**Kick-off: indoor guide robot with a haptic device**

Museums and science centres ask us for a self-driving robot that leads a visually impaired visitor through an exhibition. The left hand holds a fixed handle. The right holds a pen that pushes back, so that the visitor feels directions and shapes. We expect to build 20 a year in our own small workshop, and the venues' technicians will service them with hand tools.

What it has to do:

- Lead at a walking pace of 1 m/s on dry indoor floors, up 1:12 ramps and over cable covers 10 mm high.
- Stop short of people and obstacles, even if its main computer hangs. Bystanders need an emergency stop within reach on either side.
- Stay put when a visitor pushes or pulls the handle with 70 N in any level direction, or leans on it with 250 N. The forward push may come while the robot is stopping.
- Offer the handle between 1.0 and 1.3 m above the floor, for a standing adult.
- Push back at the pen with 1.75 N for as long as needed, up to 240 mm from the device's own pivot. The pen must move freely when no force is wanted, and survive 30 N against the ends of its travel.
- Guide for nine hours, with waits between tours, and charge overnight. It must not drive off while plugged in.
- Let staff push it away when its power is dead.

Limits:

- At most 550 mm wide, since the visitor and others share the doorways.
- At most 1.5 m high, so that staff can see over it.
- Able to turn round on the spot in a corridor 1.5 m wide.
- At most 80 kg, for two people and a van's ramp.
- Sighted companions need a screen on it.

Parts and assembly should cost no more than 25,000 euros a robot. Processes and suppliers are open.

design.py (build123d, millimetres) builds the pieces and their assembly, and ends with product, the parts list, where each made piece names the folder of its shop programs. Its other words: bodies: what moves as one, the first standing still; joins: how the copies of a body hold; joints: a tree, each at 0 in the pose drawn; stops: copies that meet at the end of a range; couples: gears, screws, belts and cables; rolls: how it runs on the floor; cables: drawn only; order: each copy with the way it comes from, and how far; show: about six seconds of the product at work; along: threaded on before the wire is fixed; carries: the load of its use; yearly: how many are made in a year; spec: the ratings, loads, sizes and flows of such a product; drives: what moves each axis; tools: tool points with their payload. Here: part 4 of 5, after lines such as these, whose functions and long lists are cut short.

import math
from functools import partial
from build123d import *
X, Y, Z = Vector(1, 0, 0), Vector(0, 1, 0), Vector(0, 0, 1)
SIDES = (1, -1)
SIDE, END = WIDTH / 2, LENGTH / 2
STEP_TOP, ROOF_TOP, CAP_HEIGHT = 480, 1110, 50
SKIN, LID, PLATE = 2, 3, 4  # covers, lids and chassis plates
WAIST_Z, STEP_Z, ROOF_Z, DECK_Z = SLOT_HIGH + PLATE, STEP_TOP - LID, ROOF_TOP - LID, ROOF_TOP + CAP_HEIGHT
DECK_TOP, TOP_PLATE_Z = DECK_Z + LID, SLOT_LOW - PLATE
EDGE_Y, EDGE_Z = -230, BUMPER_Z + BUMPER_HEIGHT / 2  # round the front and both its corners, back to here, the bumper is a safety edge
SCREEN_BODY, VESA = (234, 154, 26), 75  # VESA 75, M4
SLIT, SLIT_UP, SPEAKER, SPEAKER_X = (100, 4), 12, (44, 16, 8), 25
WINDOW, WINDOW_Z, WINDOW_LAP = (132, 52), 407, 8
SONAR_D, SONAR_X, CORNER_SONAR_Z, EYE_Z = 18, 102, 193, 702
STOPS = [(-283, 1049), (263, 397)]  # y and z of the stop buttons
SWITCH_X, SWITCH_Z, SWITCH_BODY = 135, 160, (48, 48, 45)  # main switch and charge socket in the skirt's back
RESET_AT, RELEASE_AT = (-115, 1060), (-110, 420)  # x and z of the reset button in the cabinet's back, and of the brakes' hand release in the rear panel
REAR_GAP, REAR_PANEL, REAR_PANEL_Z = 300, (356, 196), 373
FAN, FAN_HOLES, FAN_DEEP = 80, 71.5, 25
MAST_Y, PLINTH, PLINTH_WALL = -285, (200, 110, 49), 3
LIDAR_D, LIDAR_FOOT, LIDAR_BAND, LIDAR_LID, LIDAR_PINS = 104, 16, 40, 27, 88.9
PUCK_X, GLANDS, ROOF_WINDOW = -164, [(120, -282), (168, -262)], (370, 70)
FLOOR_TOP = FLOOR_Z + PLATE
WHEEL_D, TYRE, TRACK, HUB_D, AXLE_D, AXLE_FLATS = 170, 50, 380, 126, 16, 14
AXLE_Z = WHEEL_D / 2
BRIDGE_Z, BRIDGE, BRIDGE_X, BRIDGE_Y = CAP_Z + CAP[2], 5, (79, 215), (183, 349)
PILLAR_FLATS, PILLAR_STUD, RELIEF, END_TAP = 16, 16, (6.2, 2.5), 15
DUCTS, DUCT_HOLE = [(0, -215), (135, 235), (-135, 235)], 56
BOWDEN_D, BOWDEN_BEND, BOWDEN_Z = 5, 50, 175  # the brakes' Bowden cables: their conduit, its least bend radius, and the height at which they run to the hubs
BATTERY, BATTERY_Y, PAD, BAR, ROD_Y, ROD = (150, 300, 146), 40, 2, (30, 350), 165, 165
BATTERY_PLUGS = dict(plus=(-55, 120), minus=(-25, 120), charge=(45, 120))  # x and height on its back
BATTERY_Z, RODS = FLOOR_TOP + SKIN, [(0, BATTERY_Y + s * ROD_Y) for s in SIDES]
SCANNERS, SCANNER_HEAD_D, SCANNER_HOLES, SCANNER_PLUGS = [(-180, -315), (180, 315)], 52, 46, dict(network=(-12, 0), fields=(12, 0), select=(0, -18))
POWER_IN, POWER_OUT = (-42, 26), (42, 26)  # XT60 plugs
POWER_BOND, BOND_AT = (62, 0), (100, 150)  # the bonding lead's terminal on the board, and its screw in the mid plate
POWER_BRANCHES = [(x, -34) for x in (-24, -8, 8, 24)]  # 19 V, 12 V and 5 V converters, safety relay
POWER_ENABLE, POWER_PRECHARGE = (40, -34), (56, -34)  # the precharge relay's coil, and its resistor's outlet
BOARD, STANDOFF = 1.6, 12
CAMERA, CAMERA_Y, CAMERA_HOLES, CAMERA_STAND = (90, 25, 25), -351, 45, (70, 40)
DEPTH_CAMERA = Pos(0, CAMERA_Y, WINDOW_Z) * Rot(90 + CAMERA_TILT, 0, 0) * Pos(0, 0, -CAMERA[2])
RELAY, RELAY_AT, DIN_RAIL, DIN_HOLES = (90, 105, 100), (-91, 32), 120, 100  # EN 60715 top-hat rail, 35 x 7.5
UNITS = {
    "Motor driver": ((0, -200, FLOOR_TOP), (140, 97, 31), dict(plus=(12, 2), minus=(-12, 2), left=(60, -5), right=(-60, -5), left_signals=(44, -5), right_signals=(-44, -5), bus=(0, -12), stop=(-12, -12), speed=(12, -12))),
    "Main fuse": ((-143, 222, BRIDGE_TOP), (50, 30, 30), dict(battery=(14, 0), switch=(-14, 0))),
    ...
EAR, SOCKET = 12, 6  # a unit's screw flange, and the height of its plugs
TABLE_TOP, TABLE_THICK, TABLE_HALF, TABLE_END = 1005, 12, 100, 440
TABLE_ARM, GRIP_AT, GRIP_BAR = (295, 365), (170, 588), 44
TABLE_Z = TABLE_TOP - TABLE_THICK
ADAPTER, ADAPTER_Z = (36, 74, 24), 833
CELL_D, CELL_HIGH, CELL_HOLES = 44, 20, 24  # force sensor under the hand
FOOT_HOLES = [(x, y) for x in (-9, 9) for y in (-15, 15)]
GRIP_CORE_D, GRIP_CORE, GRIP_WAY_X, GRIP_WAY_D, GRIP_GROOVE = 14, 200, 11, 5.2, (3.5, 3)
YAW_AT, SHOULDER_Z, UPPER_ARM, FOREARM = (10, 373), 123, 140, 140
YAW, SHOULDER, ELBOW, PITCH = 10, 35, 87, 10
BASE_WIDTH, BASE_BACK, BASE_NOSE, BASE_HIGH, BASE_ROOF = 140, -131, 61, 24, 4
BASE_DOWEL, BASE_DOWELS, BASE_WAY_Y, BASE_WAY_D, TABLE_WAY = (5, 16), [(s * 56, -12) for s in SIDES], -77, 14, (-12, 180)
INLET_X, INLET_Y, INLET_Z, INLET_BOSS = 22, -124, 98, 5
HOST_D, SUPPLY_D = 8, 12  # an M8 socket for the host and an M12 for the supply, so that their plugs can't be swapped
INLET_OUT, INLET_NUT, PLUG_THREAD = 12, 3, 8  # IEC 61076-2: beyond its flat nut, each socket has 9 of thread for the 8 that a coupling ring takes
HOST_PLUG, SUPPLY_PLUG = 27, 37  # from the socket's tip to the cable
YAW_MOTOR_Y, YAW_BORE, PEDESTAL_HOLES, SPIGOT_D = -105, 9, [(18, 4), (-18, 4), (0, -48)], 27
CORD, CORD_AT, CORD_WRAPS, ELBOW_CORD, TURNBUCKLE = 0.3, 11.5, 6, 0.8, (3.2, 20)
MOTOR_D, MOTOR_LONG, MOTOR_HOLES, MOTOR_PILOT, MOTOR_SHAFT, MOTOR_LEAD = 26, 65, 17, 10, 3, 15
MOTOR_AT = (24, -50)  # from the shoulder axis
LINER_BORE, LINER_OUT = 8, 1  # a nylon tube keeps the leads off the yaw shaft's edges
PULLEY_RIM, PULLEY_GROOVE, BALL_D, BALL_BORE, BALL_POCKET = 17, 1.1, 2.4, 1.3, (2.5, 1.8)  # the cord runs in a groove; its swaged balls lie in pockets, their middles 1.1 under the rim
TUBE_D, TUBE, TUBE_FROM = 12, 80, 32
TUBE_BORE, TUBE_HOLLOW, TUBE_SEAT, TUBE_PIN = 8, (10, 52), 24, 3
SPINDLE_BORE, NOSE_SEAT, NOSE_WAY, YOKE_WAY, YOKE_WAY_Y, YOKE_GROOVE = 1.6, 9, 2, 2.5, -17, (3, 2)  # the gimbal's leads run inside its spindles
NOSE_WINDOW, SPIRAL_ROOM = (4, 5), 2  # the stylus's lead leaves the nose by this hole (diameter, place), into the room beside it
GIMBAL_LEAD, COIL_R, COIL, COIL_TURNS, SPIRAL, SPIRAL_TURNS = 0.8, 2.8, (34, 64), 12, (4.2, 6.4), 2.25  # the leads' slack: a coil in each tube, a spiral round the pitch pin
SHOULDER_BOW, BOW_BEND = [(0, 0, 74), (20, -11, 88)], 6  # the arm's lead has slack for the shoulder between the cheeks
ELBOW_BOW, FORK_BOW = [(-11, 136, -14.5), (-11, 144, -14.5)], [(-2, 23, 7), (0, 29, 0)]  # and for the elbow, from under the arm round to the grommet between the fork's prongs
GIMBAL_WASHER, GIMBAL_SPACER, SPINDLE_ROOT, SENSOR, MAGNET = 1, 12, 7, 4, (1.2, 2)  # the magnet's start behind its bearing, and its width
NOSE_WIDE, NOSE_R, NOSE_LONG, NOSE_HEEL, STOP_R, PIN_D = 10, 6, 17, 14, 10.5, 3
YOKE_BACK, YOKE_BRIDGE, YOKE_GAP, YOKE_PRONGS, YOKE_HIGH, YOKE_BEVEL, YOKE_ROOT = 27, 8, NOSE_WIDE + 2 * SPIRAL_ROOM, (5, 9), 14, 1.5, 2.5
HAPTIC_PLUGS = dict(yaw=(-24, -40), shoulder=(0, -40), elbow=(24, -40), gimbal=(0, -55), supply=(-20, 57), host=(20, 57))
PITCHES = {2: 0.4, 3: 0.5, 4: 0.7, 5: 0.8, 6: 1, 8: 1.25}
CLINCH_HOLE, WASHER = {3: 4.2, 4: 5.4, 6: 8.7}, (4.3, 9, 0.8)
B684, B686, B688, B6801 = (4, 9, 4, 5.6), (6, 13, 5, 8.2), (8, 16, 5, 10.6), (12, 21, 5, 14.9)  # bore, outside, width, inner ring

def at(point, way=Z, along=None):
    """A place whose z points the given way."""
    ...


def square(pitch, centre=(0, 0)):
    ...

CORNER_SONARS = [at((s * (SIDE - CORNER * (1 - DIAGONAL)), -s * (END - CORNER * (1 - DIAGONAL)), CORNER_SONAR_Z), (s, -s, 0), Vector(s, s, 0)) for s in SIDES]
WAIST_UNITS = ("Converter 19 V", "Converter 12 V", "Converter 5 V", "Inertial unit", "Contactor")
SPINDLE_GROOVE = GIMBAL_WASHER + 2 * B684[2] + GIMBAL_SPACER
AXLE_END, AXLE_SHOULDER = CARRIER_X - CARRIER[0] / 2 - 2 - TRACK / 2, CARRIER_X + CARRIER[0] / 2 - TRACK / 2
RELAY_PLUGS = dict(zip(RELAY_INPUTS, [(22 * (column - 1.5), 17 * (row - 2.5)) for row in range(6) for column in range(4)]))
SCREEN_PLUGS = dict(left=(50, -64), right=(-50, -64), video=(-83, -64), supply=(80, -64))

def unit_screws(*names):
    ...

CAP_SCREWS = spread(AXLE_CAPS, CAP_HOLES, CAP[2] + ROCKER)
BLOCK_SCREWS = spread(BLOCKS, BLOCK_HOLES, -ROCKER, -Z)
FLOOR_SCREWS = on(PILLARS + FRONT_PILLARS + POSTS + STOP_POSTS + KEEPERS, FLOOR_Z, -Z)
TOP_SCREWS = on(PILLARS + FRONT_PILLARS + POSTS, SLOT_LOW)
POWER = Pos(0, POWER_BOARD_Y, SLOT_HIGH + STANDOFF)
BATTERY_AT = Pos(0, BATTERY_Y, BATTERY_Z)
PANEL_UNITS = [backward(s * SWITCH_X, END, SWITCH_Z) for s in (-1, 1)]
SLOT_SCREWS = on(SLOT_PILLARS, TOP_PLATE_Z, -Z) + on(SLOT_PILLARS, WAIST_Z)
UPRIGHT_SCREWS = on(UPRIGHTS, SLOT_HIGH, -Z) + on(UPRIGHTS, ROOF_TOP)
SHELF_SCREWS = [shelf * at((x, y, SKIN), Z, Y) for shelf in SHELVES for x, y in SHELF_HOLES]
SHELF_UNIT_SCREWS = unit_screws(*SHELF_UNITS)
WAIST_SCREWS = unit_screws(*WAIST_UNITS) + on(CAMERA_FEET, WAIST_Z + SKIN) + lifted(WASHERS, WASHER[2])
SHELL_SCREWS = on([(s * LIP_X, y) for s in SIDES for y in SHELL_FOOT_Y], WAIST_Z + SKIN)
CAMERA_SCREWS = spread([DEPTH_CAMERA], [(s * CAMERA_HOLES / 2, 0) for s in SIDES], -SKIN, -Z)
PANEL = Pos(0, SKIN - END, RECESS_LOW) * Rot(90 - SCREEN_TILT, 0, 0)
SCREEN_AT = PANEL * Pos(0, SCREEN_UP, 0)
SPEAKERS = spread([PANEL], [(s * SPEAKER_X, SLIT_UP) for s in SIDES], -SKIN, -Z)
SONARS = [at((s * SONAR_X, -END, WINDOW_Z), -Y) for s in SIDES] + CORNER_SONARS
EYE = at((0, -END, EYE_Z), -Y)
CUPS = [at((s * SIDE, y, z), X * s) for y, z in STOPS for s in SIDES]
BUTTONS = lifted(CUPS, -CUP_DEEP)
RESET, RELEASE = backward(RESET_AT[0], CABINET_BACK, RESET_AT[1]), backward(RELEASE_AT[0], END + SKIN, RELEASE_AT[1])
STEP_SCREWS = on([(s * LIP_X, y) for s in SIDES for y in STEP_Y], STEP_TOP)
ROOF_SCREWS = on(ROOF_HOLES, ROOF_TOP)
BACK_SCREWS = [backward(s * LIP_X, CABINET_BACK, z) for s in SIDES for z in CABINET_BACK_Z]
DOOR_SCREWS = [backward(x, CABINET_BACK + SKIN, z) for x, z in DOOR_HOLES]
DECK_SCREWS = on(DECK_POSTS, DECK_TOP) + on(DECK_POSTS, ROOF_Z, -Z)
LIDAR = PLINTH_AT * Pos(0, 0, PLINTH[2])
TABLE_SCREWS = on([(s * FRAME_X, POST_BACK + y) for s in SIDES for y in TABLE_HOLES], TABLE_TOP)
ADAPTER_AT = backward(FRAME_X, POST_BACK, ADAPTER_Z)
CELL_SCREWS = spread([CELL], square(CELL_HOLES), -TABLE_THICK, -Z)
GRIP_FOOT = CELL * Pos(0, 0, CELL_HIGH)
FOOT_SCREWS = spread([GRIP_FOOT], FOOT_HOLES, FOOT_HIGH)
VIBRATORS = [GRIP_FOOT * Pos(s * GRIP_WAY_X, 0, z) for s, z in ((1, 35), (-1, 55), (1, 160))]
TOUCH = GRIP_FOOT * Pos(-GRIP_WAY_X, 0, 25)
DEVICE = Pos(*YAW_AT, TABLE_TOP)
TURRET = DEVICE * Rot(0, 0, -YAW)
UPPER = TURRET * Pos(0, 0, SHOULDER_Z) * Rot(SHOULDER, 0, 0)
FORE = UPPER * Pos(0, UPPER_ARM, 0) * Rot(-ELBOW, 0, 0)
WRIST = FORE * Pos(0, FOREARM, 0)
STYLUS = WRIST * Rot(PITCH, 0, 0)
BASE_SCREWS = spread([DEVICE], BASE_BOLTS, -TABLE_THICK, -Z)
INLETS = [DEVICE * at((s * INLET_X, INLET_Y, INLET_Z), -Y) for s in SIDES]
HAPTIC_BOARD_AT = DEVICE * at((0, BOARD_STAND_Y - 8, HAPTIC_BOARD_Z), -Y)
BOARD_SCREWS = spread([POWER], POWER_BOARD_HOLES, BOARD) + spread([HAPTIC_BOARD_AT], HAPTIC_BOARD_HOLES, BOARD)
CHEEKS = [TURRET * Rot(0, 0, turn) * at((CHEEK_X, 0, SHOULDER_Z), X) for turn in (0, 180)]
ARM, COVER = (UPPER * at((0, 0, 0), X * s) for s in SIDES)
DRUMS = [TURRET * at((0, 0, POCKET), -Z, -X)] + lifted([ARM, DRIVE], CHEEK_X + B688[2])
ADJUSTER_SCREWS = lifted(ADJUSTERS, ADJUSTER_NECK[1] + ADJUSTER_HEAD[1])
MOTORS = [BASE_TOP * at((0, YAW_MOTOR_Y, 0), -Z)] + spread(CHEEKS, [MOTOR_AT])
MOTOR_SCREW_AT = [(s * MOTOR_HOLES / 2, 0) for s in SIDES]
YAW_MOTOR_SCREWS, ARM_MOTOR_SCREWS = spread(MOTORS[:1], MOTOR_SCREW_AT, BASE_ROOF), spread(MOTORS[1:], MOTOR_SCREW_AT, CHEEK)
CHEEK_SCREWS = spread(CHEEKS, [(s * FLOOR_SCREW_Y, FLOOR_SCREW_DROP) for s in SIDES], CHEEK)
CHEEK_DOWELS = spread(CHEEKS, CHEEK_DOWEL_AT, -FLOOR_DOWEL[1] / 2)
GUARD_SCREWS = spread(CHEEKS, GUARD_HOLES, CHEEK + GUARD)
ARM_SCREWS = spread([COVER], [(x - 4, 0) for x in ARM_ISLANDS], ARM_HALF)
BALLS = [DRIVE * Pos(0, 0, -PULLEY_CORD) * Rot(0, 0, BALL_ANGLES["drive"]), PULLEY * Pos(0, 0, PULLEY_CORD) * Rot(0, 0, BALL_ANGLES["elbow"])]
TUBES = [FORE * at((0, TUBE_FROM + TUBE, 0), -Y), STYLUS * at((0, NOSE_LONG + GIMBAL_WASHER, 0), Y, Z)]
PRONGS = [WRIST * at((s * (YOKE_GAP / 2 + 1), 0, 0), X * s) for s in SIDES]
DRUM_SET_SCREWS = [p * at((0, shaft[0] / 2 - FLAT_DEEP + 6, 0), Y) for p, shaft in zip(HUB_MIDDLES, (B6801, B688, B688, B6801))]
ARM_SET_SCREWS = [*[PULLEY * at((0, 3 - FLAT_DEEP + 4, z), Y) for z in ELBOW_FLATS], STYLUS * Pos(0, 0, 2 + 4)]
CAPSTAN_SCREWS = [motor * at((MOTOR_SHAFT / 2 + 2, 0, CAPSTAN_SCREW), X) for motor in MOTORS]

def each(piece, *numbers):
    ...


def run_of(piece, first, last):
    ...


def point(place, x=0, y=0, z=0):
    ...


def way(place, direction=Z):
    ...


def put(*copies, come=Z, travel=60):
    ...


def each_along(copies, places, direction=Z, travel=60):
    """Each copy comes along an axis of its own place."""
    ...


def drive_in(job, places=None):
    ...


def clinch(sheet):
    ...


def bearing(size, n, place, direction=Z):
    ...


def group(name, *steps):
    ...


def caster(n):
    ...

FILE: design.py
def wheel_module(k):
    four = slice(4 * k - 4, 4 * k)
    return group(
        f"wheel module {k}", put(f"Rocker-{k}"), put(*each("Rocker dowel", 4 * k - 3, 4 * k - 2), come=-Z), put(*each("Rocker dowel", 4 * k - 1, 4 * k)),
        group(f"pivot {k}", put(f"Pivot block-{k}"), put(f"Pivot bush-{2 * k - 1}", come=X), put(f"Pivot bush-{2 * k}", come=-X)), put(f"@pivot {k}"), drive_in("Block screw", BLOCK_SCREWS[four]),
        put(f"Axle cap-{k}", come=-Z), put(f"Hub stator-{k}", f"Hub rotor-{k}", f"Tyre-{k}", come=-Z, travel=90), put(f"Wheel carrier-{k}", come=-Z), drive_in("Axle screw", CAP_SCREWS[four]), caster(k + 2),
    ) + put(f"@wheel module {k}", travel=230) + put(f"Pivot pin-{k}", come=X * SIDES[k - 1], travel=150) + put(*each("Pivot clip", 2 * k - 1, 2 * k), travel=25)


def bridge(k, fuse):
    steps = put(f"Caster bridge-{k}"), put(*run_of("Chassis nut", 4 * k - 3, 4 * k), travel=6), put(f"{fuse}-1"), drive_in("Unit screw", unit_screws(fuse)), caster(k)
    return group(f"bridge {k}", *steps) + put(f"@bridge {k}", travel=230)


def shelf(k, units, unit_places):
    return (
        group(f"shelf {k}", put(f"Shelf-{k}"), clinch(f"Shelf-{k}"), put(*units), drive_in("Shelf unit screw", unit_places))
        + [{"put": [f"@shelf {k}"], "path": [[0, 0, 10], [420, 0, 0]]}] + drive_in("Shelf screw", SHELF_SCREWS[4 * k - 4 : 4 * k])
    )


def gimbal_spindle(k, bearings, clip):
    tube = TUBES[k - 1]
    return (
        put(f"Gimbal spindle-{k}", f"Long pin-{k}", come=way(tube)) + put(f"Gimbal washer-{k}", come=way(tube)) + bearing("Small", bearings[0], tube) + put(f"Gimbal spacer-{k}", come=way(tube))
        + bearing("Small", bearings[1], tube) + put(f"Clip-{clip}", come=way(tube, -X)) + put(f"Ring magnet-{clip}", come=way(tube))
        + group(f"tube {k}", put(f"Gimbal tube-{k}"), put(f"Angle sensor-{clip}", come=way(tube, -Z)), put(f"Short pin-{k}", come=way(tube, X))) + put(f"@tube {k}", come=way(tube))
    )


def haptic_motor(k):
    place = MOTORS[k - 1]
    steps = put(f"Haptic motor-{k}", f"Haptic rotor-{k}"), put(f"Capstan-{k}", come=way(place)), drive_in("Capstan screw", [CAPSTAN_SCREWS[k - 1]])
    return group(f"motor {k}", *steps) + put(f"@motor {k}", come=way(place, -Z))


def cheek(k):
    place = CHEEKS[k - 1]
    return group(f"cheek {k}", put(f"Cheek-{k}"), bearing("Large", k, place, -Z), haptic_motor(k + 1), drive_in("Arm motor screw", ARM_MOTOR_SCREWS[2 * k - 2 : 2 * k])) + put(f"@cheek {k}", come=way(place))


def wound(cord):
    return [{"put": [cord], "in_place": "wound"}]


def strung(k, cord):
    """The cord goes on with its two adjusters, from the drum's open face; their screws are tightened last."""
    return put(*each("Cord adjuster", 2 * k - 1, 2 * k), come=way(DRUMS[k - 1]), travel=20) + wound(cord) + drive_in("Adjuster screw", ADJUSTER_SCREWS[2 * k - 2 : 2 * k])


BASE_ORDER = [
    put("Floor plate-1"), put(*each("Chassis nut", 9, 10), come=-Z, travel=6),
    put(*run_of("Lower pillar", 1, 6), *each("Front pillar", 1, 2), *run_of("Pivot post", 1, 4), *run_of("Stop post", 1, 4), *each("Tray keeper", 1, 2)), drive_in("Floor screw", FLOOR_SCREWS),
    put("Motor driver-1", travel=230), drive_in("Unit screw", unit_screws("Motor driver")),
    put(*run_of("Buffer", 1, 4)), wheel_module(1), wheel_module(2), bridge(1, "Charge fuse"), bridge(2, "Main fuse"), put(*run_of("Upper pillar", 1, 6)),
    group("top plate", put("Top plate-1"), put(*each("Scanner", 1, 2), come=-Z), drive_in("Scanner screw"), put(*run_of("Slot pillar", 1, 4)), drive_in("Frame screw", SLOT_SCREWS[:4])),
    put("@top plate"), drive_in("Floor screw", TOP_SCREWS), put(*each("Cable duct", 1, 2, 3)),
    group(
        "battery", put("Battery tray-1"), put(*each("Rod standoff", 1, 2), come=-Z, travel=20),
        *[group(f"rod {k}", put(f"Battery rod-{k}"), put(f"Rod nut-{k}", come=-Z, travel=30)) + put(f"@rod {k}") for k in (1, 2)],
        put("Battery-1", travel=180), put("Battery pad-1"), put("Battery bar-1"), put(*each("Rod nut", 3, 4), travel=20),
    ),
    put("@battery", come=Y, travel=520), [{"put": each("Tray screw", 1, 2), "path": [[0, 0, 60], [0, 80, 0]]}],
    group("skirt", put("Skirt-1"), put("Bumper-1", come=X), put("Bumper-2", come=-X), put("Safety edge-1", come=-Y, travel=160), put("Ultrasonic sensor-3", come=way(CORNER_SONARS[0]))), put("@skirt", come=-Y, travel=700),
    group(
        "rear skirt", put("Rear skirt-1"), put("Rear bumper-1", "Charge socket-1", come=Y), put("Main switch-1", "Panel nut-2", come=-Y), put("Panel nut-1", come=Y),
        put("Ultrasonic sensor-4", come=way(CORNER_SONARS[1])),
    ),
    put("@rear skirt", come=Y), drive_in("Skirt screw"),
]
BODY_ORDER = [
    group(
        "frame", put("Mid plate-1"), put(*run_of("Long standoff", 1, 4), come=-Z), put(*run_of("Upright", 1, 4)), drive_in("Frame screw", UPRIGHT_SCREWS[:4]), put(*each("Slot nut", 9, 11), travel=560), put(*each("Slot nut", 10, 12)),
        *[group(f"rail {k}", put(f"Rail-{k}"), put(f"Slot nut-{2 * k - 1}", come=Y), put(f"Slot nut-{2 * k}", come=-Y)) + put(f"@rail {k}", come=X * SIDES[(k - 1) % 2]) for k in (1, 2, 3, 4)],
        put("Rail-5", come=-Y), put("Rail-6", come=Y), drive_in("Rail screw"),
    ),
    put("@frame"), drive_in("Frame screw", SLOT_SCREWS[4:]),
    group("camera", put("Camera stand-1"), put("Depth camera-1", come=way(DEPTH_CAMERA)), drive_in("Board screw", CAMERA_SCREWS)), put("@camera"),
    put(*[f"{name}-1" for name in WAIST_UNITS], "Mounting rail-1"), put(*each("Washer", 1, 2, 3)), drive_in("Unit screw", WAIST_SCREWS), put("Safety relay-1", come=-X, travel=100),
    put("Power board-1"), drive_in("Board screw", BOARD_SCREWS[:4]),
    shelf(1, ("Computer-1", "Network switch-1"), SHELF_UNIT_SCREWS[:8]), shelf(2, ("Controller-1",), SHELF_UNIT_SCREWS[8:]),
    group(
        "shell", put("Body shell-1"), put("Screen panel-1", come=Y), clinch("Body shell-1"), put("Window-1", come=Y, travel=40),
        put("Screen-1", "Screen glass-1", come=way(PANEL)), put(*each("Bracket pad", 1, 2), *each("Speaker", 1, 2), come=way(PANEL, -Z)),
        put("Screen bracket-1", come=way(PANEL, -Z)), drive_in("Screen screw"),
    ),
    put("@shell", travel=850), drive_in("Unit screw", SHELL_SCREWS), put("Front camera-1", *each("Ultrasonic sensor", 1, 2), come=-Y),
    *[
        group(f"stop {k}", put(f"Stop cup-{k}"), put(f"Stop button-{k}", come=way(cup)), put(f"Panel nut-{k + 2}", come=way(cup, -Z))) + put(f"@stop {k}", come=way(cup))
        for k, cup in enumerate(CUPS, 1)
    ],
    group("rear panel", put("Rear panel-1"), put("Fan-1", come=-Y), drive_in("Fan screw"), put("Brake release-1", come=Y), put("Panel nut-8", come=-Y)),
    put("@rear panel", come=Y), drive_in("Rear screw"), drive_in("Peg screw"),
    *[group(f"side {k}", put(f"Cabinet side-{k}"), clinch(f"Cabinet side-{k}")) + [{"put": [f"@side {k}"], "path": [[0, 0, 6], [60 * s, 0, 0]]}] for k, s in enumerate(SIDES, 1)],
    group("back", put("Cabinet back-1"), clinch("Cabinet back-1"), put(*each("Grommet", 1, 2), "Reset button-1", come=Y), put("Panel nut-7", come=-Y)), put("@back", come=Y), drive_in("Cabinet screw", BACK_SCREWS),
    put("Step lid-1", come=Y, travel=240), drive_in("Cabinet screw", STEP_SCREWS),
    group("roof", put("Roof-1"), put(*run_of("Deck post", 1, 4)), drive_in("Deck screw", DECK_SCREWS[4:])), put("@roof"), drive_in("Frame screw", UPRIGHT_SCREWS[4:]), drive_in("Cabinet screw", ROOF_SCREWS),
    group(
        "cap", put("Deck-1"), put("Cap rim-1", come=-Z), put(*each("Gland", 1, 2), "Antenna-1"), put(*each("Gland nut", 1, 2), "Antenna nut-1", come=-Z),
        group("lidar", put("Plinth-1"), put(*run_of("Plinth insert", 1, 4), come=-Z), put("Lidar foot-1", "Lidar window-1", "Lidar lid-1"), put("Lidar screw-1", come=-Z), put("Marker stand-1", "Marker ball-1")),
        put("@lidar"), drive_in("Plinth screw"),
    ),
    put("@cap"), drive_in("Deck screw", DECK_SCREWS[:4]), put("Cabinet door-1", come=Y), drive_in("Cabinet screw", DOOR_SCREWS),
]

ARM_ORDER = group(
    "arm", put("Upper arm-1"), bearing("Small", 1, ARM, -Z), bearing("Elbow", 1, ARM, -Z), put("Shoulder shaft-1", come=way(ARM)), drive_in("Flange screw"),
    *[group(f"pulley {k}", put(pulley), put(f"Cord ball-{k}", come=way(BALLS[k - 1], X), travel=6)) + put(f"@pulley {k}", come=way(COVER)) for k, pulley in enumerate(("Drive shaft-1", "Elbow pulley-1"), 1)],
    put(*each("Arm dowel", 1, 2), come=way(COVER)), wound("Elbow cord-1"),  # slack, until the elbow's shaft is in
    group("arm cover", put("Arm cover-1"), bearing("Large", 3, COVER, -Z), bearing("Elbow", 2, COVER, -Z)), put("@arm cover", come=way(COVER)), drive_in("Guard screw", ARM_SCREWS), put("Arm spacer-1", come=way(COVER)),
    group(
        "forearm", put("Yoke-1"), gimbal_spindle(1, (2, 3), 1), put("Elbow fork-1", come=way(FORE, -Y)), put("Fork grommet-1", come=way(FORE, -Y)),
        group("stylus", put("Stylus nose-1"), gimbal_spindle(2, (6, 7), 3), put("Stylus sleeve-1", come=way(TUBES[1]))), put("@stylus", come=way(STYLUS, Y)),
        group("pitch pin", put("Pitch pin-1"), bearing("Small", 5, PRONGS[1]), put("Clip-2", come=way(PRONGS[1], -X)), put("Ring magnet-2", come=way(PRONGS[1])), put("Pitch spacer-2", come=way(PRONGS[0]))),
        put("@pitch pin", come=way(PRONGS[1])), put("Pitch spacer-1", come=way(PRONGS[0])),  # through the eye of the lead's spiral
        bearing("Small", 4, PRONGS[0]), put("Clip-4", come=way(PRONGS[0], -X), travel=8), put("Angle sensor-2", come=way(PRONGS[1])), drive_in("Arm set screw", ARM_SET_SCREWS[3:]),
    ),
    put("@forearm", come=way(FORE, Y)), put("Elbow shaft-1", come=way(ARM)), drive_in("Arm set screw", ARM_SET_SCREWS[:3]), drive_in("Stop screw"),
)
HAPTIC_ORDER = [
    put(*run_of("Post spacer", 1, 4), come=Y), put(*each("Rear post", 1, 2), come=Y), put(*each("Slot nut", 14, 16), travel=170), put(*each("Slot nut", 13, 15), travel=110), drive_in("Post screw"), put(*each("Post cap", 1, 2)),
    put(*each("Shelf bracket", 1, 2), "Adapter-1", come=Y), drive_in("Clamp screw"), put("Haptic shelf-1", come=Y), drive_in("Base screw", TABLE_SCREWS), put(*each("Base dowel", 1, 2)),
    group(
        "device", put("Haptic base-1"), haptic_motor(1), drive_in("Yaw motor screw"),
        group("pedestal", put("Pedestal-1"), bearing("Yaw", 1, DEVICE, -Z), bearing("Yaw", 2, DEVICE)), put("@pedestal"), drive_in("Pedestal screw"),
        group("board", put("Board stand-1"), put(*run_of("Short standoff", 1, 4), come=Y)), put("@board"), drive_in("Stand screw"), [{"put": ["Haptic board-1"], "path": [[0, -5, 0], [0, 0, 150]]}],
        drive_in("Board screw", BOARD_SCREWS[4:]),
        group("yaw drum", put("Yaw shaft-1"), put("Yaw drum-1", come=-Z), put("Cable bush-1", come=-Z), drive_in("Drum set screw", DRUM_SET_SCREWS[:1])), put("@yaw drum", come=-Z),
        strung(1, "Yaw cord-1"), put("Spacer-1"),
        group(
            "turret", ARM_ORDER, put("@arm"), cheek(1), put(*each("Stop bar", 1, 2), come=way(COVER)),
            group("turret floor", put("Turret floor-1"), put("Yaw pin-1"), each_along(run_of("Cheek dowel", 1, 4), CHEEK_DOWELS, travel=15)), put("@turret floor", come=way(COVER)),
            drive_in("Cheek screw", CHEEK_SCREWS[:2]), cheek(2), drive_in("Cheek screw", CHEEK_SCREWS[2:]),
            each_along(each("Drum", 1, 2), CHEEKS), drive_in("Drum set screw", DRUM_SET_SCREWS[1:3]), strung(2, "Arm cord-1"), strung(3, "Arm cord-2"),
            each_along(each("Guard", 1, 2), CHEEKS), drive_in("Guard screw", GUARD_SCREWS),
        ),
        put("@turret"), drive_in("Drum set screw", DRUM_SET_SCREWS[3:]),
        group("column", put("Column-1"), put(*run_of("Column insert", 1, 4), come=-Z), put("Column socket-1", "Supply socket-1", come=Y, travel=20), put("Socket nut-1", "Supply nut-1", come=-Y)),
        put("@column", travel=210), drive_in("Column screw"),
    ),
    put("@device"), drive_in("Base screw", BASE_SCREWS), put("Host plug-1", "Supply plug-1", come=-Y, travel=20),
    group(
        "grip", put("Force sensor-1"), group("core", put("Grip foot-1"), put("Grip core-1"), put("Grip pin-1", come=Y)), put("@core"), drive_in("Grip screw", FOOT_SCREWS),
        group("grip sleeve", put("Grip sleeve-1"), put("Vibrator-1", "Touch sensor-1", come=-Z), put(*each("Vibrator", 2, 3), travel=130)), put("@grip sleeve", travel=210), put("Grip cap-1"),
    ),
    put("@grip"), drive_in("Grip screw", CELL_SCREWS),
]


# ---- Cables
def lead(d, *corners, finish="black rubber", bend=None):
    """A cable through corners, which it rounds at its bend radius, or at 3.5 diameters. A corner is a point, or a body and a point."""
    corners = [c if isinstance(c[0], str) else ("chassis", c) for c in corners]
    spots = [Vector(*p) for _, p in corners]
    legs = [(b - a).normalized() for a, b in zip(spots, spots[1:])]
    through = [[corners[0][0], list(spots[0]), list(legs[0])]]
    for (body, _), spot, come, go in zip(corners[1:], spots[1:], legs, legs[1:]):
        back = (bend or 3.5 * d) * math.tan(math.radians(come.get_angle(go)) / 2)
        through += [[body, list(spot - come * back), list(come)], [body, list(spot + go * back), list(go)]][: 2 if back > 0.01 else 1]
    return {"d": d, "finish": finish, "through": through + [[corners[-1][0], list(spots[-1]), list(legs[-1])]]}


def bowed(cable, *corners):
    """A lead that swings over in a free bow, and runs on through further corners."""
    return {**cable, "through": cable["through"] + lead(cable["d"], *corners, bend=BOW_BEND)["through"]}


def rise(spot, z):
    """From a plug that looks up, straight to that height."""
    return [spot, (spot[0], spot[1], z)]


def plug(name, socket, z):
    (x, y, low), size, sockets = UNITS[name]
    return rise((x + sockets[socket][0], y + sockets[socket][1], low + size[2] + SOCKET), z)


def relay(socket, z):
    x, y = RELAY_PLUGS[socket]
    return rise((RELAY_AT[0] + x, RELAY_AT[1] + y, WAIST_Z + RELAY[2] + 4 + SOCKET), z)


def board(spot, z, pole=0):
    return rise(point(POWER, spot[0] + 3.6 * pole, spot[1], BOARD), z)


def battery(socket, y):
    x, z = BATTERY_PLUGS[socket]
    return [point(BATTERY_AT, x, BATTERY[1] / 2 + SOCKET, z), (x, y, BATTERY_Z + z)]


def scanner(k, socket, z):
    (x, y), (u, v) = SCANNERS[k], SCANNER_PLUGS[socket]
    return rise((x + u, y + v, TOP_PLATE_Z - 45 - SOCKET), z)


def duct(k, x, y, *heights):
    """Through a duct, so far from its middle."""
    return [(DUCTS[k][0] + x, DUCTS[k][1] + y, z) for z in heights]


def tail(place, depth, further, x=0, y=0):
    """From the back of a panel unit, straight on."""
    return [point(place, x, y, -depth), point(place, x, y, -depth - further)]


def screen(socket, further):
    return tail(SCREEN_AT, SCREEN_BODY[2] + SOCKET, further, *SCREEN_PLUGS[socket])


def trunk(name, socket, z, to, y=-262):
    """From a unit on a shelf forward into the tower, and there up or down."""
    spots = plug(name, socket, z)
    return spots + [(spots[0][0], y, z), (spots[0][0], y, to)]


def on_body(body, place, *spots):
    return [(body, point(place, *spot)) for spot in spots]


def column_plug(socket, further):
    return [point(HAPTIC_BOARD_AT, *HAPTIC_PLUGS[socket], BOARD + z) for z in (0, further)]


def through_yaw(socket, x, reach, *between):
    """From the haptic board down into the base, under the drum and up the hollow shaft; the plug's shell is put on after threading."""
    return column_plug(socket, reach) + on_body("chassis", DEVICE, *between, (2 * x, BASE_WAY_Y - 1, 45), (2 * x, BASE_WAY_Y - 1, 2), (x, 0, 2))


def wheel_leads(s, side):
    """Up out of the battery's way, and forward over the rocker's pivot, where they move least."""
    end, body = TRACK / 2 + AXLE_END, f"{side} rocker"
    return [
        lead(d, (body, (s * end, y, AXLE_Z)), (body, (s * x, y, AXLE_Z)), (body, (s * x, y, z)), (s * far, -80, z), (s * far, -205, z), *plug("Motor driver", side + socket, z)[::-1])
        for d, y, x, far, z, socket in ((5, -3.5, 88, 118, 150, ""), (4, 3.5, 86, 128, 162, "_signals"))
    ]


def brake_cable(k, side, ahead):
    """A Bowden cable from the hand release, so far ahead, and through a duct to a hub motor's brake. Its last bend swings with the rocker."""
    s, body = SIDES[k], f"{side} rocker"
    x = s * (TRACK / 2 - TYRE / 2 - 7)
    return lead(BOWDEN_D, *tail(RELEASE, 45, ahead, -5 * s), *duct(k + 1, 0, -8, RELEASE_AT[1], BOWDEN_Z), (body, (x, 0, BOWDEN_Z)), (body, (x, 0, AXLE_Z + 35)), bend=BOWDEN_BEND)


def winding(body, place, rows):
    """A lead's points round a place's z, from rows (radius, degrees, height); each heads from the row before it to the row after."""
    through = []
    for k, (r, angle, z) in enumerate(rows):
        (r0, a0, z0), (r1, a1, z1), turn = rows[max(k - 1, 0)], rows[min(k + 1, len(rows) - 1)], place * Rot(0, 0, angle)
        through.append([body, point(turn, r, 0, z), way(turn, Vector(r1 - r0, r * math.radians(a1 - a0), z1 - z0).normalized())])
    return through


def coil(body, tube):
    """From a spindle's end through the tube's sensor, on in a coil, and back along the wall to that sensor."""
    (start, end), quarters, wall = COIL, 4 * COIL_TURNS, TUBE_HOLLOW[0] / 2 - GIMBAL_LEAD
    rows = [(0, -210, TUBE_SEAT), (COIL_R / 2, -180, start - 6), (COIL_R, -90, start - 2), *[(COIL_R, 90 * k, start + (end - start) * k / quarters) for k in range(quarters + 1)]]
    back = [(3, 90, end + 0.7), (3.5, 170, end + 1.2), (4, 235, end + 0.6), (wall, 280, end - 2), (wall, 295, end - 6), (wall, 295, end - 12), (wall, 295, start), (3.2, 295, TUBE_SEAT + 3), (3.2, 295, TUBE_SEAT)]
    rows += [(r, 90 * quarters + angle, z) for r, angle, z in back]
    return winding(body, tube, rows)[1:]


def gimbal_lead(*parts):
    return {"d": GIMBAL_LEAD, "finish": GREY, "through": [spot for part in parts for spot in part]}


def gimbal_run(body, place, *spots):
    return lead(GIMBAL_LEAD, *on_body(body, place, *spots))["through"]


def from_pitch_sensor(z, *onward):
    """Along the yoke's groove, and in through its prong."""
    x = YOKE_GROOVE[1] / 2 - YOKE_GAP / 2 - YOKE_PRONGS[1] - 0.5
    return gimbal_run("yoke", WRIST, (x, -B684[1] / 2, z), (x, YOKE_WAY_Y - 0.3, z), *onward)


SPIRAL_X, SPIRAL_STEPS = -(NOSE_WIDE + SPIRAL_ROOM) / 2, round(4 * SPIRAL_TURNS)
SPIRAL_ROWS = [(SPIRAL[0] + (SPIRAL[1] - SPIRAL[0]) * k / SPIRAL_STEPS, PITCH + 90 * k, 0) for k in range(SPIRAL_STEPS, 0, -1)]
RED, GREY, BLUE, YELLOW = "red rubber", "grey rubber", "blue rubber", "yellow rubber"
# Rails, all from the 25.6 V 30 Ah battery through the 40 A main fuse, the main switch and the power board:
#   24 V 25 A  contactor, motor driver, and from it both hub motors with their encoders and brakes (two leads a wheel)
#   24 V 10 A  safety relay, both scanners through their field leads, and precharge; the relay's contacts switch the contactor's coil, the precharge relay and the haptic adapter (18 V 10 A to the haptic board, whose three motors take 8.1 A at most)
#   19 V 5 A   computer; by USB the depth camera, front camera and, with a USB-serial lead, the haptic board; the antenna
#   12 V 8 A   screen with its speakers, fan, network switch; through the switch's lead the top lidar
#   5 V 3 A    controller; from it the driver's CAN bus, inertial unit, ultrasonic sensors (RS485 chain) and the grip's sensors and vibrators
# The charge socket feeds the battery's own charge port through 1.5 mm2 cores and a 10 A fuse beside the battery.
#   Its third pole is the drive inhibit: the charger's plug bridges it to minus, and the safety relay then keeps the torque off, the contactor open and the brakes shut.
# Every stop goes by wire from the safety relay to the driver's own stop input, past controller and bus; the relay tells the controller why.
#   The driver ramps the wheels down at 0.9 m/s2, 0.1 s after the cause. At rest, its two STO channels take the torque off, and the brakes close.
#   The relay reads both wheels' encoders and Hall sensors. If a wheel lags 0.1 m/s behind the ramp, or passes its limit, it drops STO and contactor at once, and the brakes stop the robot in the same length.
#   The contactor is the second channel. It stays closed through a field stop, and opens at rest for the stop buttons, the brake release and the charger. These need the reset button; the first two cut the arm too.
#   A reset counts only while the contactor's mirror contact shows it open. The power board's 10 ohm resistor then charges the driver's link for 0.3 s, at 2.6 A at most, before it closes.
# By the wheels' speed and direction the relay selects the scanners' protective fields, which lie only the way that the robot moves:
#   900 mm deep to 1.1 m/s (it stops in 780), 300 to 0.5 m/s (190), and 50 at the creep speed of 0.08 m/s (12); backward it only creeps, and the field ends 50 beyond the haptic shelf, 290 behind the bumper.
#   Turning on the spot, they reach 50 beyond what sweeps: 475 from the axle's middle at the corners, 690 where shelf and grip swing. So after a field stop it can creep on, back off or turn away, and it goes on 2 s after the way is clear.
#   The computer turns it on the spot only while the arm's encoders and the wrist's sensors read the stylus inside those 690. The controller stops the wheels when the computer's commands cease.
# Under the scanners' plane the depth camera guards the floor, from 370 mm ahead on. The relay allows more than creep speed only while the controller pulses its floor-clear line.
#   The safety edge is the guard at creep speed: it drops STO at once, and the robot stands within 8 of the edge's 12 mm. That trip latches: until the reset, the robot may only creep backward.
# The computer stays on throughout.
# The brake release opens both brakes by hand, with or without power, so that the robot can be pushed away.
# A green 6 mm2 lead bonds frame and covers to the power board's minus, under a screw whose seat is masked from the paint.
# A haptic motor's lead has two 0.25 mm2 cores for the winding and four for the encoder. The gimbal's three angle sensors pass one bus on from each to the next;
#   its leads don't twist, but bend in heat-set slack: behind each spindle in a coil 210 long, and round the pitch pin in a spiral 75 long. No jacket is strained by over 1.2%.
#   Each is threaded through its spindle as the tube goes on, and held there by silicone; the stylus's is laid in its spiral before the pin goes in, and both end at the pitch sensor, which comes last.
# The arm's lead takes that bus to the haptic board. Silicone holds it in the yaw liner's upper mouth, in both end notches of the arm and in the fork's grommet, so that it slides over no edge.
#   Between these holds it bends in two free bows, 104 long at the shoulder and 59 at the elbow
# Inside the covers the leads are tied to frame and plates every 150 mm, with slack to draw out a cover or a shelf
CABLES = [
    lead(6, *battery("plus", 222), *plug("Main fuse", "battery", 170)[::-1], finish=RED),
    lead(6, *plug("Main fuse", "switch", 172), *tail(PANEL_UNITS[0], SKIN + SWITCH_BODY[2], 38, 12)[::-1], finish=RED),
    lead(6, *tail(PANEL_UNITS[0], SKIN + SWITCH_BODY[2], 0, -12)[:1], *duct(2, 12, 17, SWITCH_Z, 335), *board(POWER_IN, 335, 1)[::-1], finish=RED),
    lead(6, *battery("minus", 238), *duct(2, 17, 3, 170, 320), *board(POWER_IN, 320, -1)[::-1]),
    lead(6, *board(POWER_OUT, 358, -1), (42, 160, 358), *plug("Contactor", "board", 358)[::-1], finish=RED),
    lead(6, *plug("Contactor", "driver", 358), *plug("Motor driver", "plus", 358)[::-1], finish=RED),
    lead(6, *board(POWER_OUT, 378, 1), *plug("Motor driver", "minus", 378)[::-1]),
    lead(6, *tail(PANEL_UNITS[1], 45, 40), *plug("Charge fuse", "socket", 166)[::-1]),
    lead(6, *plug("Charge fuse", "battery", 170), *battery("charge", 222)[::-1]),
    *wheel_leads(1, "left"), *wheel_leads(-1, "right"), brake_cable(0, "left", 90), brake_cable(1, "right", 15),
    *[
        lead(d, *board(spot, z), *plug_at(z)[::-1], finish=RED)
        for spot, d, z, plug_at in zip(POWER_BRANCHES, (4, 4, 4, 5), (348, 328, 328, 400), [partial(plug, f"Converter {volts} V", "supply") for volts in (19, 12, 5)] + [partial(relay, "supply")])
    ],
    lead(5, *board(POWER_BOND, 305), *rise((*BOND_AT, WAIST_Z + WASHER[2] + 2.2), 305)[::-1], finish="green rubber"),
    lead(4, *relay("coil", 408), *plug("Contactor", "coil", 408)[::-1], finish=GREY),
    lead(3, *relay("mirror", 396), (-80, 95, 396), *plug("Contactor", "mirror", 396)[::-1], finish=YELLOW),
    lead(3, *relay("precharge", 392), (-124, 140, 392), (-124, 140, 312), (40, 140, 312), *board(POWER_ENABLE, 312)[::-1], finish=GREY),
    lead(4, *board(POWER_PRECHARGE, 368), (40, 100, 368), *plug("Contactor", "precharge", 368)[::-1], finish=RED),
    lead(4, *relay("drive stop", 418), *plug("Motor driver", "stop", 418)[::-1], finish=YELLOW),
    lead(4, *relay("speed", 450), *plug("Motor driver", "speed", 450)[::-1], finish=YELLOW),
    lead(3, *relay("charger", 462), *duct(1, 2, 4, 462, 186), *tail(PANEL_UNITS[1], 45, 20, 0, 6)[::-1], finish=YELLOW),
    lead(3, *relay("front select", 460), *duct(0, 5, -9, 460, 131), *scanner(0, "select", 131)[::-1], finish=YELLOW),
    lead(3, *relay("rear select", 472), *duct(1, 14, 14, 472, 185), (180, 265, 185), (180, 265, 148), *scanner(1, "select", 148)[::-1], finish=YELLOW),
    lead(3, *relay("floor", 480), (-35, 25, 520), (-35, 25, 905), *plug("Controller", "floor", 905)[::-1], finish=YELLOW),
    lead(3, *relay("edge", 398), *duct(0, -17, -6, 398, 125), (0, -335, 125), (0, -335, EDGE_Z), (0, -END, EDGE_Z), finish=YELLOW),
    lead(4, *relay("front scanner", 408), *duct(0, -14, -14, 408, 140), *scanner(0, "fields", 140)[::-1], finish=YELLOW),
    lead(4, *relay("rear scanner", 452), *duct(1, -5, 19, 452, 126), *scanner(1, "fields", 126)[::-1], finish=YELLOW),
    lead(3, *relay("release", 410), (RELEASE_AT[0], 250, 410), *tail(RELEASE, 45, 20, 0, 6)[::-1], finish=YELLOW),
    lead(3, *relay("reset", RESET_AT[1]), *tail(RESET, 45, 20)[::-1], finish=YELLOW),
    lead(3, *relay("status", 470), (-45, 40, 510), (-45, 40, 915), *plug("Controller", "relay", 915)[::-1], finish=GREY),
    *[lead(4, *tail(BUTTONS[k], 45, 30), (s * 144, STOPS[0][0], z), (s * 144, -190, z), *relay(name, z)[::-1], finish=YELLOW) for k, s, z, name in ((0, 1, 440, "front left"), (1, -1, 430, "front right"))],
    *[lead(4, *tail(BUTTONS[k], 45, 30), (s * 144, 190, z), *relay(name, z)[::-1], finish=YELLOW) for k, s, z, name in ((2, 1, 440, "rear left"), (3, -1, 430, "rear right"))],
    lead(5, *relay("haptic", 420), (140, 118, 420), (140, 118, 585), (140, 190, 585), (135, 280, 582), point(ADAPTER_AT, 0, -58, ADAPTER[2] / 2), point(ADAPTER_AT, 0, -ADAPTER[1] / 2, ADAPTER[2] / 2), finish="white rubber"),
    lead(5, *rise(point(ADAPTER_AT, 0, ADAPTER[1] / 2, ADAPTER[2] / 2), 900), (*TABLE_WAY, 900), (*TABLE_WAY, TABLE_TOP + INLET_Z), *tail(INLETS[1], -INLET_OUT - SUPPLY_PLUG, 0)[:1]),
    *[
        lead(4, *tail(inlet, 14, 15), *on_body("chassis", DEVICE, (s * 45, -95, 125), (s * 45, -95, 185)), *column_plug(name, 19)[::-1], finish=GREY)  # 150 long, to plug in under the lifted column
        for s, inlet, name in zip(SIDES, INLETS, ("host", "supply"))
    ],
    lead(4, *trunk("Computer", "supply", 645, 345), (-140, -180, 345), *plug("Converter 19 V", "out", 345)[::-1], finish=RED),
    lead(3, *trunk("Computer", "antenna", 645, 1075), (PUCK_X, MAST_Y, 1100), (PUCK_X, MAST_Y, DECK_TOP - 12)),
    lead(5, *plug("Computer", "screen", 645), (-83, -269, 645), *screen("video", 50)[::-1]),
    lead(4, *trunk("Computer", "camera", 645, WINDOW_Z), point(DEPTH_CAMERA, -80, 0, 12), point(DEPTH_CAMERA, -CAMERA[0] / 2 - SOCKET, 0, 12)),
    lead(3, *trunk("Computer", "eye", 645, EYE_Z), *tail(EYE, 24, 30)[::-1]),
    lead(4, *trunk("Computer", "controller", 645, 925), *plug("Controller", "computer", 925)[::-1]),
    lead(5, *trunk("Computer", "haptic", 645, 1000), (*GLANDS[1], 1085), (*GLANDS[1], 1222), (165, -200, 1185), (155, -140, 1113), (140, 150, 1113), *tail(INLETS[0], -INLET_OUT - HOST_PLUG, -25)[::-1]),
    lead(5, *plug("Computer", "network", 645), *plug("Network switch", "computer", 645)[::-1], finish=BLUE),
    lead(4, *trunk("Network switch", "supply", 625, 350), (82, 230, 350), *plug("Converter 12 V", "out", 350)[::-1], finish=RED),
    lead(5, *trunk("Network switch", "front", 625, 330), *duct(0, 3, -19, 330, 149), (-150, -275, 149), *scanner(0, "network", 149)[::-1], finish=BLUE),
    lead(5, *trunk("Network switch", "rear", 625, 366), *duct(1, -16, 11, 366, 138), *scanner(1, "network", 138)[::-1], finish=BLUE),
    lead(6, *trunk("Network switch", "top", 625, 1000), (*GLANDS[0], 1080), (*GLANDS[0], 1220), point(LIDAR, 80, 0, LIDAR_FOOT / 2), point(LIDAR, LIDAR_D / 2 + SOCKET, 0, LIDAR_FOOT / 2)),
    lead(4, *screen("supply", 40), (70, -279, 338), (30, -150, 338), *plug("Converter 12 V", "screen", 338)[::-1], finish=RED),
    lead(2, *plug("Converter 12 V", "fan", 325), (-60, 310, 325), (-60, 347, REAR_PANEL_Z), (-FAN / 2, 347, REAR_PANEL_Z), finish=RED),
    *[lead(2, *screen(name, 14), *tail(place * Rot(180, 0, 0), SPEAKER[2], 36)[::-1], finish=GREY) for name, place in zip(("left", "right"), SPEAKERS)],
    lead(3, *trunk("Controller", "supply", 915, 357, -280), (140, -170, 357), *plug("Converter 5 V", "out", 357)[::-1], finish=RED),
    lead(4, *trunk("Controller", "bus", 915, 320, -280), *plug("Motor driver", "bus", 320)[::-1], finish=GREY),
    lead(3, *trunk("Controller", "inertial", 915, 322, -280), *plug("Inertial unit", "bus", 322)[::-1], finish=GREY),
    lead(3, *trunk("Controller", "sonars", 915, 450, -280), *tail(SONARS[1], 20, 30, -4)[::-1], finish=GREY),
    lead(3, *tail(SONARS[1], 20, 40, 4), (-85, -300, 385), (85, -300, 385), *tail(SONARS[0], 20, 40, -4)[::-1], finish=GREY),
    lead(3, *tail(SONARS[0], 20, 50, 4), *duct(0, 16, -8, 380, 209), (130, -262, 209), *tail(SONARS[2], 20, 40, 0, 4)[::-1], finish=GREY),
    lead(3, *tail(SONARS[2], 20, 40, 0, -4), (60, -170, 212), (-60, -170, 212), (-60, 285, 212), (-145, 285, 212), *tail(SONARS[3], 20, 40)[::-1], finish=GREY),
    lead(3, *plug("Controller", "grip", 925), (140, 80, 925), (140, 200, 925), (140, 235, TABLE_Z - 4), (170, 330, TABLE_Z - 4), (*GRIP_AT, TABLE_Z - 4), (*GRIP_AT, TABLE_TOP), finish="white rubber"),
    *[lead(1.2, point(GRIP_FOOT, x), point(unit_at), finish=RED) for x, unit_at in ((GRIP_WAY_X, VIBRATORS[0]), (-GRIP_WAY_X, TOUCH))],
    *[
        lead(1.2, point(GRIP_FOOT, x, GRIP_GROOVE[0]), point(unit_at, 0, GRIP_GROOVE[0], -14), point(unit_at, 0, 0, -4), point(unit_at), finish=RED)
        for x, unit_at in ((GRIP_WAY_X, VIBRATORS[2]), (-GRIP_WAY_X, VIBRATORS[1]))
    ],
    lead(3.2, *column_plug("yaw", 14), *on_body("chassis", DEVICE, (-32, -90, 75), (-32, YAW_MOTOR_Y, BASE_HIGH + MOTOR_LEAD), (-MOTOR_D / 2, YAW_MOTOR_Y, BASE_HIGH + MOTOR_LEAD)), finish=GREY),
    *[
        lead(3.2, *through_yaw(name, x, 14, *between), *on_body("turret", TURRET, (x, 0, 64.5), (x, s * (MOTOR_AT[0] - 12.3), SHOULDER_Z + MOTOR_AT[1] - 4.3)), finish=GREY)
        for name, s, x, between in (("shoulder", 1, -2.2, [(-5, -87, 85)]), ("elbow", -1, 2.2, [(12, -87, 85)]))
    ],
    bowed(
        lead(
            1.2, *through_yaw("gimbal", 0, 7), *on_body("turret", TURRET, *SHOULDER_BOW),
            *on_body("upper arm", UPPER, (-5.5, 22, -22), (-5.5, 34, -6.7), (-5.5, 101, -6.7), (-5.5, 118, -14.5), *ELBOW_BOW), finish=GREY, bend=BOW_BEND,
        ),
        *on_body("forearm", FORE, *FORK_BOW, (0, 35, 0), (0, 44, 4.3), (0, 78, 4.3), (0, 84, 3.2), (0, TUBE_FROM + TUBE - TUBE_SEAT, 3.2)),
    ),
    gimbal_lead(from_pitch_sensor(-0.5, (0, YOKE_WAY_Y - 0.3, -0.5), (0, -YOKE_BACK, 0), (0, -YOKE_BACK - SPINDLE_GROOVE - SENSOR, 0)), coil("forearm", TUBES[0])),
    gimbal_lead(
        from_pitch_sensor(0.5, (SPIRAL_X + 0.8, YOKE_WAY_Y - 0.3, 0.5), (SPIRAL_X, -10, 3.5)), winding("yoke", WRIST * at((SPIRAL_X, 0, 0), X), SPIRAL_ROWS),
        gimbal_run("nose", STYLUS, (SPIRAL_X, 3.2, 2.6), (SPIRAL_X, 4.4, -0.5), (0, 4.4, 0), (0, NOSE_LONG + SPINDLE_GROOVE + SENSOR, 0)), coil("stylus", TUBES[1]),
    ),
]


# ---- Pieces
def made(name, material, finish, **more):
    return {name: {"folder": name.lower().replace(" ", "_"), "material": material, "finish": finish, **more}}


def bought(name, what, finish, grams=None, **more):
    return {name: {"bought": what, "finish": finish, **({"grams": grams} if grams else {}), **more}}


def thread(d, start, end, male=False, pitch=None):
    return {"male": male, "d": d, "pitch": pitch or PITCHES[d], "from": list(start), "to": list(end)}


def threads(d, points, low, high):
    return [thread(d, (x, y, low), (x, y, high)) for x, y in points]


SHEET, ALLOY, STEEL, STAINLESS, NYLON = "aluminium 5052-H32", "aluminium 6061-T6", "mild steel S235", "stainless steel 303", "PA12"
TOUGH, HARD = "alloy steel 42CrMo4", "stainless steel 420"
WHITE, BLACK, SLATE, DARK, BRIGHT = "#e4e3dc paint", "#232324 paint", "#62666b paint", "#3a3d41 paint", "aluminium"
HUB_MOTOR = "hub servo motor 24 V 250 W, 170 mm solid tyre, 6 N m, 4096-count encoder, spring-applied brake 10 N m with a release for a Bowden cable"
CASTER = "swivel castor 75 mm, polyurethane wheel, 60 x 60 plate, 60 kg"
TOUCHSCREEN = "touchscreen monitor 10.1 inch 12 V 8 W with audio amplifier, VESA 75"
TOP_LIDAR = "3D lidar, 16 lines, 12 V 8 W, 1/4-20 mount"
MARKER = "reflective tracking marker 16 mm on an adhesive stand"
MOTOR = "coreless DC motor 26 mm, 18 V, 3 ohm, 59 mN m at 1.4 A, ball bearings, with multi-turn absolute encoder (SSI)"
CORD_NAME = f"tungsten cord {CORD} mm, 7 x 49, cut to length, with two stop sleeves to crimp on"
PANEL_THREAD = [thread(22, (0, 0, 0), (0, 0, -14), True, 1.5)]
PIECES = {
    **made("Floor plate", SHEET, BLACK), **made("Caster bridge", SHEET, BRIGHT), **made("Top plate", SHEET, WHITE), **made("Mid plate", SHEET, WHITE),
    **made("Lower pillar", ALLOY, BRIGHT, threads=[thread(8, (0, 0, BRIDGE_Z - FLOOR_TOP + RELIEF[1]), (0, 0, BRIDGE_Z - FLOOR_TOP + PILLAR_STUD), True)]),
    **made("Upper pillar", ALLOY, BRIGHT, threads=threads(8, [(0, 0)], 0, END_TAP)),
    **made("Slot pillar", ALLOY, BRIGHT), **made("Cable duct", NYLON, "white plastic"),
    **made("Front pillar", ALLOY, BRIGHT), **made("Rocker", ALLOY, BRIGHT), **made("Wheel carrier", ALLOY, BRIGHT), **made("Axle cap", STEEL, "zinc steel"),
    **made("Pivot block", ALLOY, BRIGHT), **made("Pivot bush", "acetal (POM)", "white plastic"), **made("Pivot post", ALLOY, BRIGHT), **made("Pivot pin", STAINLESS, "stainless steel"),
    **made("Stop post", ALLOY, BRIGHT), **made("Buffer", "rubber NR", "black rubber"),
    **made("Battery tray", SHEET, BRIGHT), **made("Tray keeper", ALLOY, BRIGHT), **made("Battery pad", "rubber EPDM", "black rubber"), **made("Battery bar", STEEL, "zinc steel"),
    **made("Skirt", SHEET, WHITE), **made("Rear skirt", SHEET, WHITE), **made("Bumper", "rubber EPDM", "black rubber"), **made("Rear bumper", "rubber EPDM", "black rubber"),
    **made("Bracket pad", "rubber EPDM", "black rubber"), **made("Body shell", SHEET, WHITE), **made("Screen panel", SHEET, WHITE),
    **made("Screen bracket", SHEET, BRIGHT), **made("Window", "PC", "#101012 plastic"), **made("Stop cup", NYLON, "#e4e3dc plastic"), **made("Rear panel", SHEET, WHITE),
    **made("Step lid", SHEET, DARK), **made("Cabinet side", SHEET, BLACK), **made("Cabinet back", SHEET, BLACK), **made("Cabinet door", SHEET, BLACK),
    **made("Roof", SHEET, BLACK), **made("Cap rim", SHEET, BLACK), **made("Deck", SHEET, BLACK), **made("Plinth", NYLON, "#ecebe6 plastic"),
    **made("Upright", "aluminium 6063-T6", BRIGHT), **made("Rail", "aluminium 6063-T6", BRIGHT), **made("Rear post", "aluminium 6063-T6", BRIGHT),
    **made("Post spacer", SHEET, BRIGHT), **made("Shelf", SHEET, BRIGHT), **made("Camera stand", SHEET, BRIGHT), **made("Haptic shelf", ALLOY, WHITE), **made("Shelf bracket", ALLOY, BLACK),
    **made("Grip foot", ALLOY, BRIGHT), **made("Grip core", ALLOY, BRIGHT), **made("Grip sleeve", NYLON, "#c4c6c4 plastic"), **made("Grip cap", NYLON, "#c9b877 plastic"),
    **made("Haptic base", ALLOY, SLATE), **made("Pedestal", ALLOY, SLATE), **made("Cord adjuster", ALLOY, BRIGHT), **made("Board stand", SHEET, BRIGHT),
    **made("Drum", ALLOY, BRIGHT), **made("Yaw drum", ALLOY, BRIGHT), **made("Capstan", STAINLESS, "stainless steel"), **made("Yaw shaft", TOUGH, "blackened steel"), **made("Elbow shaft", TOUGH, "blackened steel"),
    **made("Spacer", STAINLESS, "stainless steel"), **made("Arm spacer", ALLOY, BRIGHT), **made("Gimbal spacer", ALLOY, BRIGHT), **made("Gimbal washer", STAINLESS, "stainless steel"),
    **made("Turret floor", ALLOY, DARK), **made("Cheek", ALLOY, DARK), **made("Pitch spacer", STAINLESS, "stainless steel"),
    **made("Shoulder shaft", STAINLESS, "stainless steel"), **made("Drive shaft", STAINLESS, "stainless steel"), **made("Upper arm", ALLOY, DARK), **made("Arm cover", ALLOY, DARK),
    **made("Elbow pulley", ALLOY, BRIGHT), **made("Elbow fork", ALLOY, DARK), **made("Gimbal tube", ALLOY, DARK),
    **made("Gimbal spindle", HARD, "stainless steel"), **made("Yoke", ALLOY, DARK), **made("Pitch pin", STAINLESS, "stainless steel"), **made("Stylus nose", ALLOY, DARK),
    **made("Stylus sleeve", NYLON, "#2c2d30 plastic"), **made("Column", NYLON, "#5d6166 plastic"), **made("Guard", NYLON, "#6d7176 plastic"), **made("Power board", "FR4", "green plastic"), **made("Haptic board", "FR4", "green plastic"),
    **bought("Hub stator", HUB_MOTOR, "steel", 1700), **bought("Hub rotor", HUB_MOTOR, BRIGHT, 1000), **bought("Tyre", HUB_MOTOR, "black rubber", 550, material="rubber"),
    **bought("Caster plate", CASTER, "zinc steel", 110), **bought("Caster fork", CASTER, "zinc steel", 130), **bought("Caster wheel", CASTER, "dark grey plastic", 90),

    **bought("Battery", "LiFePO4 battery 25.6 V 30 Ah 768 Wh with BMS protection and thermistor", "#1f6fc4 plastic", 7200),
    **bought("Main fuse", "bolt-down fuse 40 A 32 V in its holder", "black plastic", 45), **bought("Charge fuse", "blade fuse 10 A 32 V in its holder", "black plastic", 15),
    **bought("Contactor", "DC contactor 50 A with a mirror contact, coil 24 V 2 W with suppressor", "black plastic", 190),
    **bought("Main switch", "rotary cam switch 50 A, 48 x 48, for a 22 mm hole", "red plastic", 130, threads=[thread(22, (0, 0, -SKIN), (0, 0, 6), True, 1.5)]),
    **bought("Charge socket", "charge socket 3-pole 16 A (plus, minus, drive inhibit) with sunk contacts, 22 mm", "black plastic", 30, threads=PANEL_THREAD),
    **bought("Stop button", "emergency stop switch, 40 mm mushroom, twist to release, 2 NC, 22 mm", "#8e1c26 plastic", 45, threads=PANEL_THREAD),
    **bought("Reset button", "push button with a raised head, 1 NO, 22 mm", "#1f5fc4 plastic", 25, threads=PANEL_THREAD),
    **bought("Brake release", "latching hand lever for two Bowden cables, with 2 NC contacts, 22 mm", "red plastic", 120, threads=PANEL_THREAD),
    **bought("Panel nut", "knurled panel ring M22x1.5", "black plastic", 2, threads=[thread(22, (0, 0, 0), (0, 0, 5), pitch=1.5)]),
    **bought("Motor driver", "dual servo driver 24 V, 2 x 15 A (30 A peak), CAN, with brake outputs, stop input (SS1), two-channel STO and encoder outputs", "black paint", 420),
    **bought("Converter 19 V", "DC-DC converter 24 V to 19 V 5 A", BRIGHT, 200), **bought("Converter 12 V", "DC-DC converter 24 V to 12 V 8 A", BRIGHT, 200), **bought("Converter 5 V", "DC-DC converter 24 V to 5 V 3 A", BRIGHT, 160),
    **bought("Inertial unit", "inertial measurement unit 5 V 0.5 W", "orange paint", 25), **bought("Computer", "fanless industrial computer 19 V 35 W", "dark grey paint", 1300),
    **bought("Network switch", "Ethernet switch 12 V 3 W with sensor supply", "black paint", 220), **bought("Controller", "robot controller 5 V 3 W with CAN and RS485", "dark grey paint", 220),
    **bought("Mounting rail", "top-hat rail EN 60715 35 x 7.5 x 120", "zinc steel", 38), **bought("Safety relay", "programmable safety relay 24 V 6 W, 12 two-channel inputs, speed monitor for two encoders, reset and feedback inputs, 8 safe outputs, status output, 8 A contacts, rail clip", "yellow plastic", 520),
    **bought("Fan", "fan 80 mm 12 V 2 W", "black plastic", 80, threads=threads(4, square(FAN_HOLES), 0, 10)),
    **bought("Scanner", "2D safety lidar 270 degrees, 24 V 4 W, with two protective-field outputs and 8 field sets that its inputs select", "#0d0d0e plastic", 250, threads=threads(3, square(SCANNER_HOLES), 0, -7)),
    **bought("Ultrasonic sensor", "ultrasonic sensor for an 18 mm hole, with adhesive ring, 5 V, RS485", "#c9cac4 plastic", 12), **bought("Front camera", "USB camera for an 18 mm hole, with adhesive ring, 5 V 1 W", "#55585a plastic", 15),
    **bought("Depth camera", "stereo depth camera, 90 x 65 degrees, USB, 5 V 2 W", BRIGHT, 72, threads=threads(3, [(s * CAMERA_HOLES / 2, 0) for s in SIDES], 0, 5)),
    **bought("Screen", TOUCHSCREEN, "#141416 plastic", 650, threads=threads(4, square(VESA), -SCREEN_BODY[2], 8 - SCREEN_BODY[2])), **bought("Screen glass", TOUCHSCREEN, "#cdd8f6 plastic", 130),
    **bought("Speaker", "loudspeaker 44 x 16, 8 ohm 2 W, with adhesive gasket", "black plastic", 9), **bought("Safety edge", "safety edge switch 36 x 12, flexible, 700 long, self-adhesive", "black rubber", 170),
    **bought("Lidar foot", TOP_LIDAR, "#e8eaec paint", 330, threads=[thread(6.35, (0, 0, 0), (0, 0, 9), pitch=1.27)]), **bought("Lidar window", TOP_LIDAR, "#27384f plastic", 380), **bought("Lidar lid", TOP_LIDAR, "#e8eaec paint", 120),
    **bought("Lidar screw", "socket cap screw 1/4-20 x 1/2", "steel", 6, threads=[thread(6.35, (0, 0, 0), (0, 0, -12.7), True, 1.27)]),
    **bought("Marker stand", MARKER, "white plastic", 9), **bought("Marker ball", MARKER, "grey plastic", 2),
    **bought("Antenna", "Wi-Fi puck antenna, M12 stud", "black plastic", 40, threads=[thread(12, (0, 0, 0), (0, 0, -12), True, 1.5)]), **bought("Antenna nut", "ISO4035 M12x1.5", "steel"),
    **bought("Gland", "GLAND M16", "black plastic"), **bought("Gland nut", "ISO4035 M16x1.5", "steel"), **bought("Grommet", "rubber grommet for a 10 mm hole", "black rubber", 1, material="rubber"),
    **bought("Fork grommet", "rubber grommet for an 8 mm hole", "black rubber", 0.4, material="rubber"), **bought("Cable bush", f"nylon tube {YAW_BORE} x {LINER_BORE}, cut to length", "white plastic", 0.2, material="PA12"),
    **bought("Deck post", "hexagon spacer M5 x 50, tapped at both ends", "zinc steel", 18, threads=[thread(5, (0, 0, 0), (0, 0, 10)), thread(5, (0, 0, CAP_HEIGHT), (0, 0, CAP_HEIGHT - 10))]),
    **bought("Post cap", "end cap for 30 x 30 profile", "black plastic", 5), **bought("Slot nut", "slot nut M6 for an 8 mm slot, with spring ball", "zinc steel", 7, threads=threads(6, [(0, 0)], 1.5, -4.3)),
    **bought("Adapter", "DC-DC adapter 24 V to 18 V 10 A, with adhesive pad", "black plastic", 140),
    **bought("Force sensor", "three-axis flange force sensor 500 N, 25 N m, with overload stops, amplifier and feed-through, 5 V", BRIGHT, 110,
             threads=threads(4, square(CELL_HOLES), 0, 10) + threads(4, FOOT_HOLES, CELL_HIGH, CELL_HIGH - 8)),
    **bought("Tray screw", "knurled thumb screw DIN 464 M6x10", "zinc steel", 28, threads=[thread(6, (0, 0, 0), (0, 0, -10), True)]),
    **bought("Vibrator", "encapsulated vibrator 5 x 12, 3 V 0.2 W", "steel", 2), **bought("Touch sensor", "capacitive touch sensor 5 x 12, 5 V", "black plastic", 1),
    **bought("Haptic motor", MOTOR, "blackened steel", 140, threads=threads(2, MOTOR_SCREW_AT, 0, -5)), **bought("Haptic rotor", MOTOR, "steel", 30),
    **bought("Yaw cord", CORD_NAME, "steel", 1), **bought("Arm cord", CORD_NAME, "steel", 1), **bought("Elbow cord", f"tungsten cord {ELBOW_CORD} mm, made up with its two balls and a turnbuckle", "steel", 3),
    **bought("Cord ball", f"stainless ball fitting {BALL_D} mm, swaged on the cord by its maker", "steel", 0.03),
    **bought("Angle sensor", "through-hole magnetic angle sensor 9 x 4, 5 V, I2C", "black plastic", 0.5), **bought("Ring magnet", "ring magnet 5.8 x 4 x 2, magnetised across", "steel", 0.2),
    **bought("Column socket", "M8 panel socket, 4-pole 4 A, with leads", "steel", 6, threads=[thread(HOST_D, (0, 0, -INLET_BOSS), (0, 0, INLET_OUT), True, 1)]),
    **bought("Socket nut", "flat panel nut M8x1, 3 thick", "steel", 1, threads=[thread(HOST_D, (0, 0, 0), (0, 0, INLET_NUT), pitch=1)]),
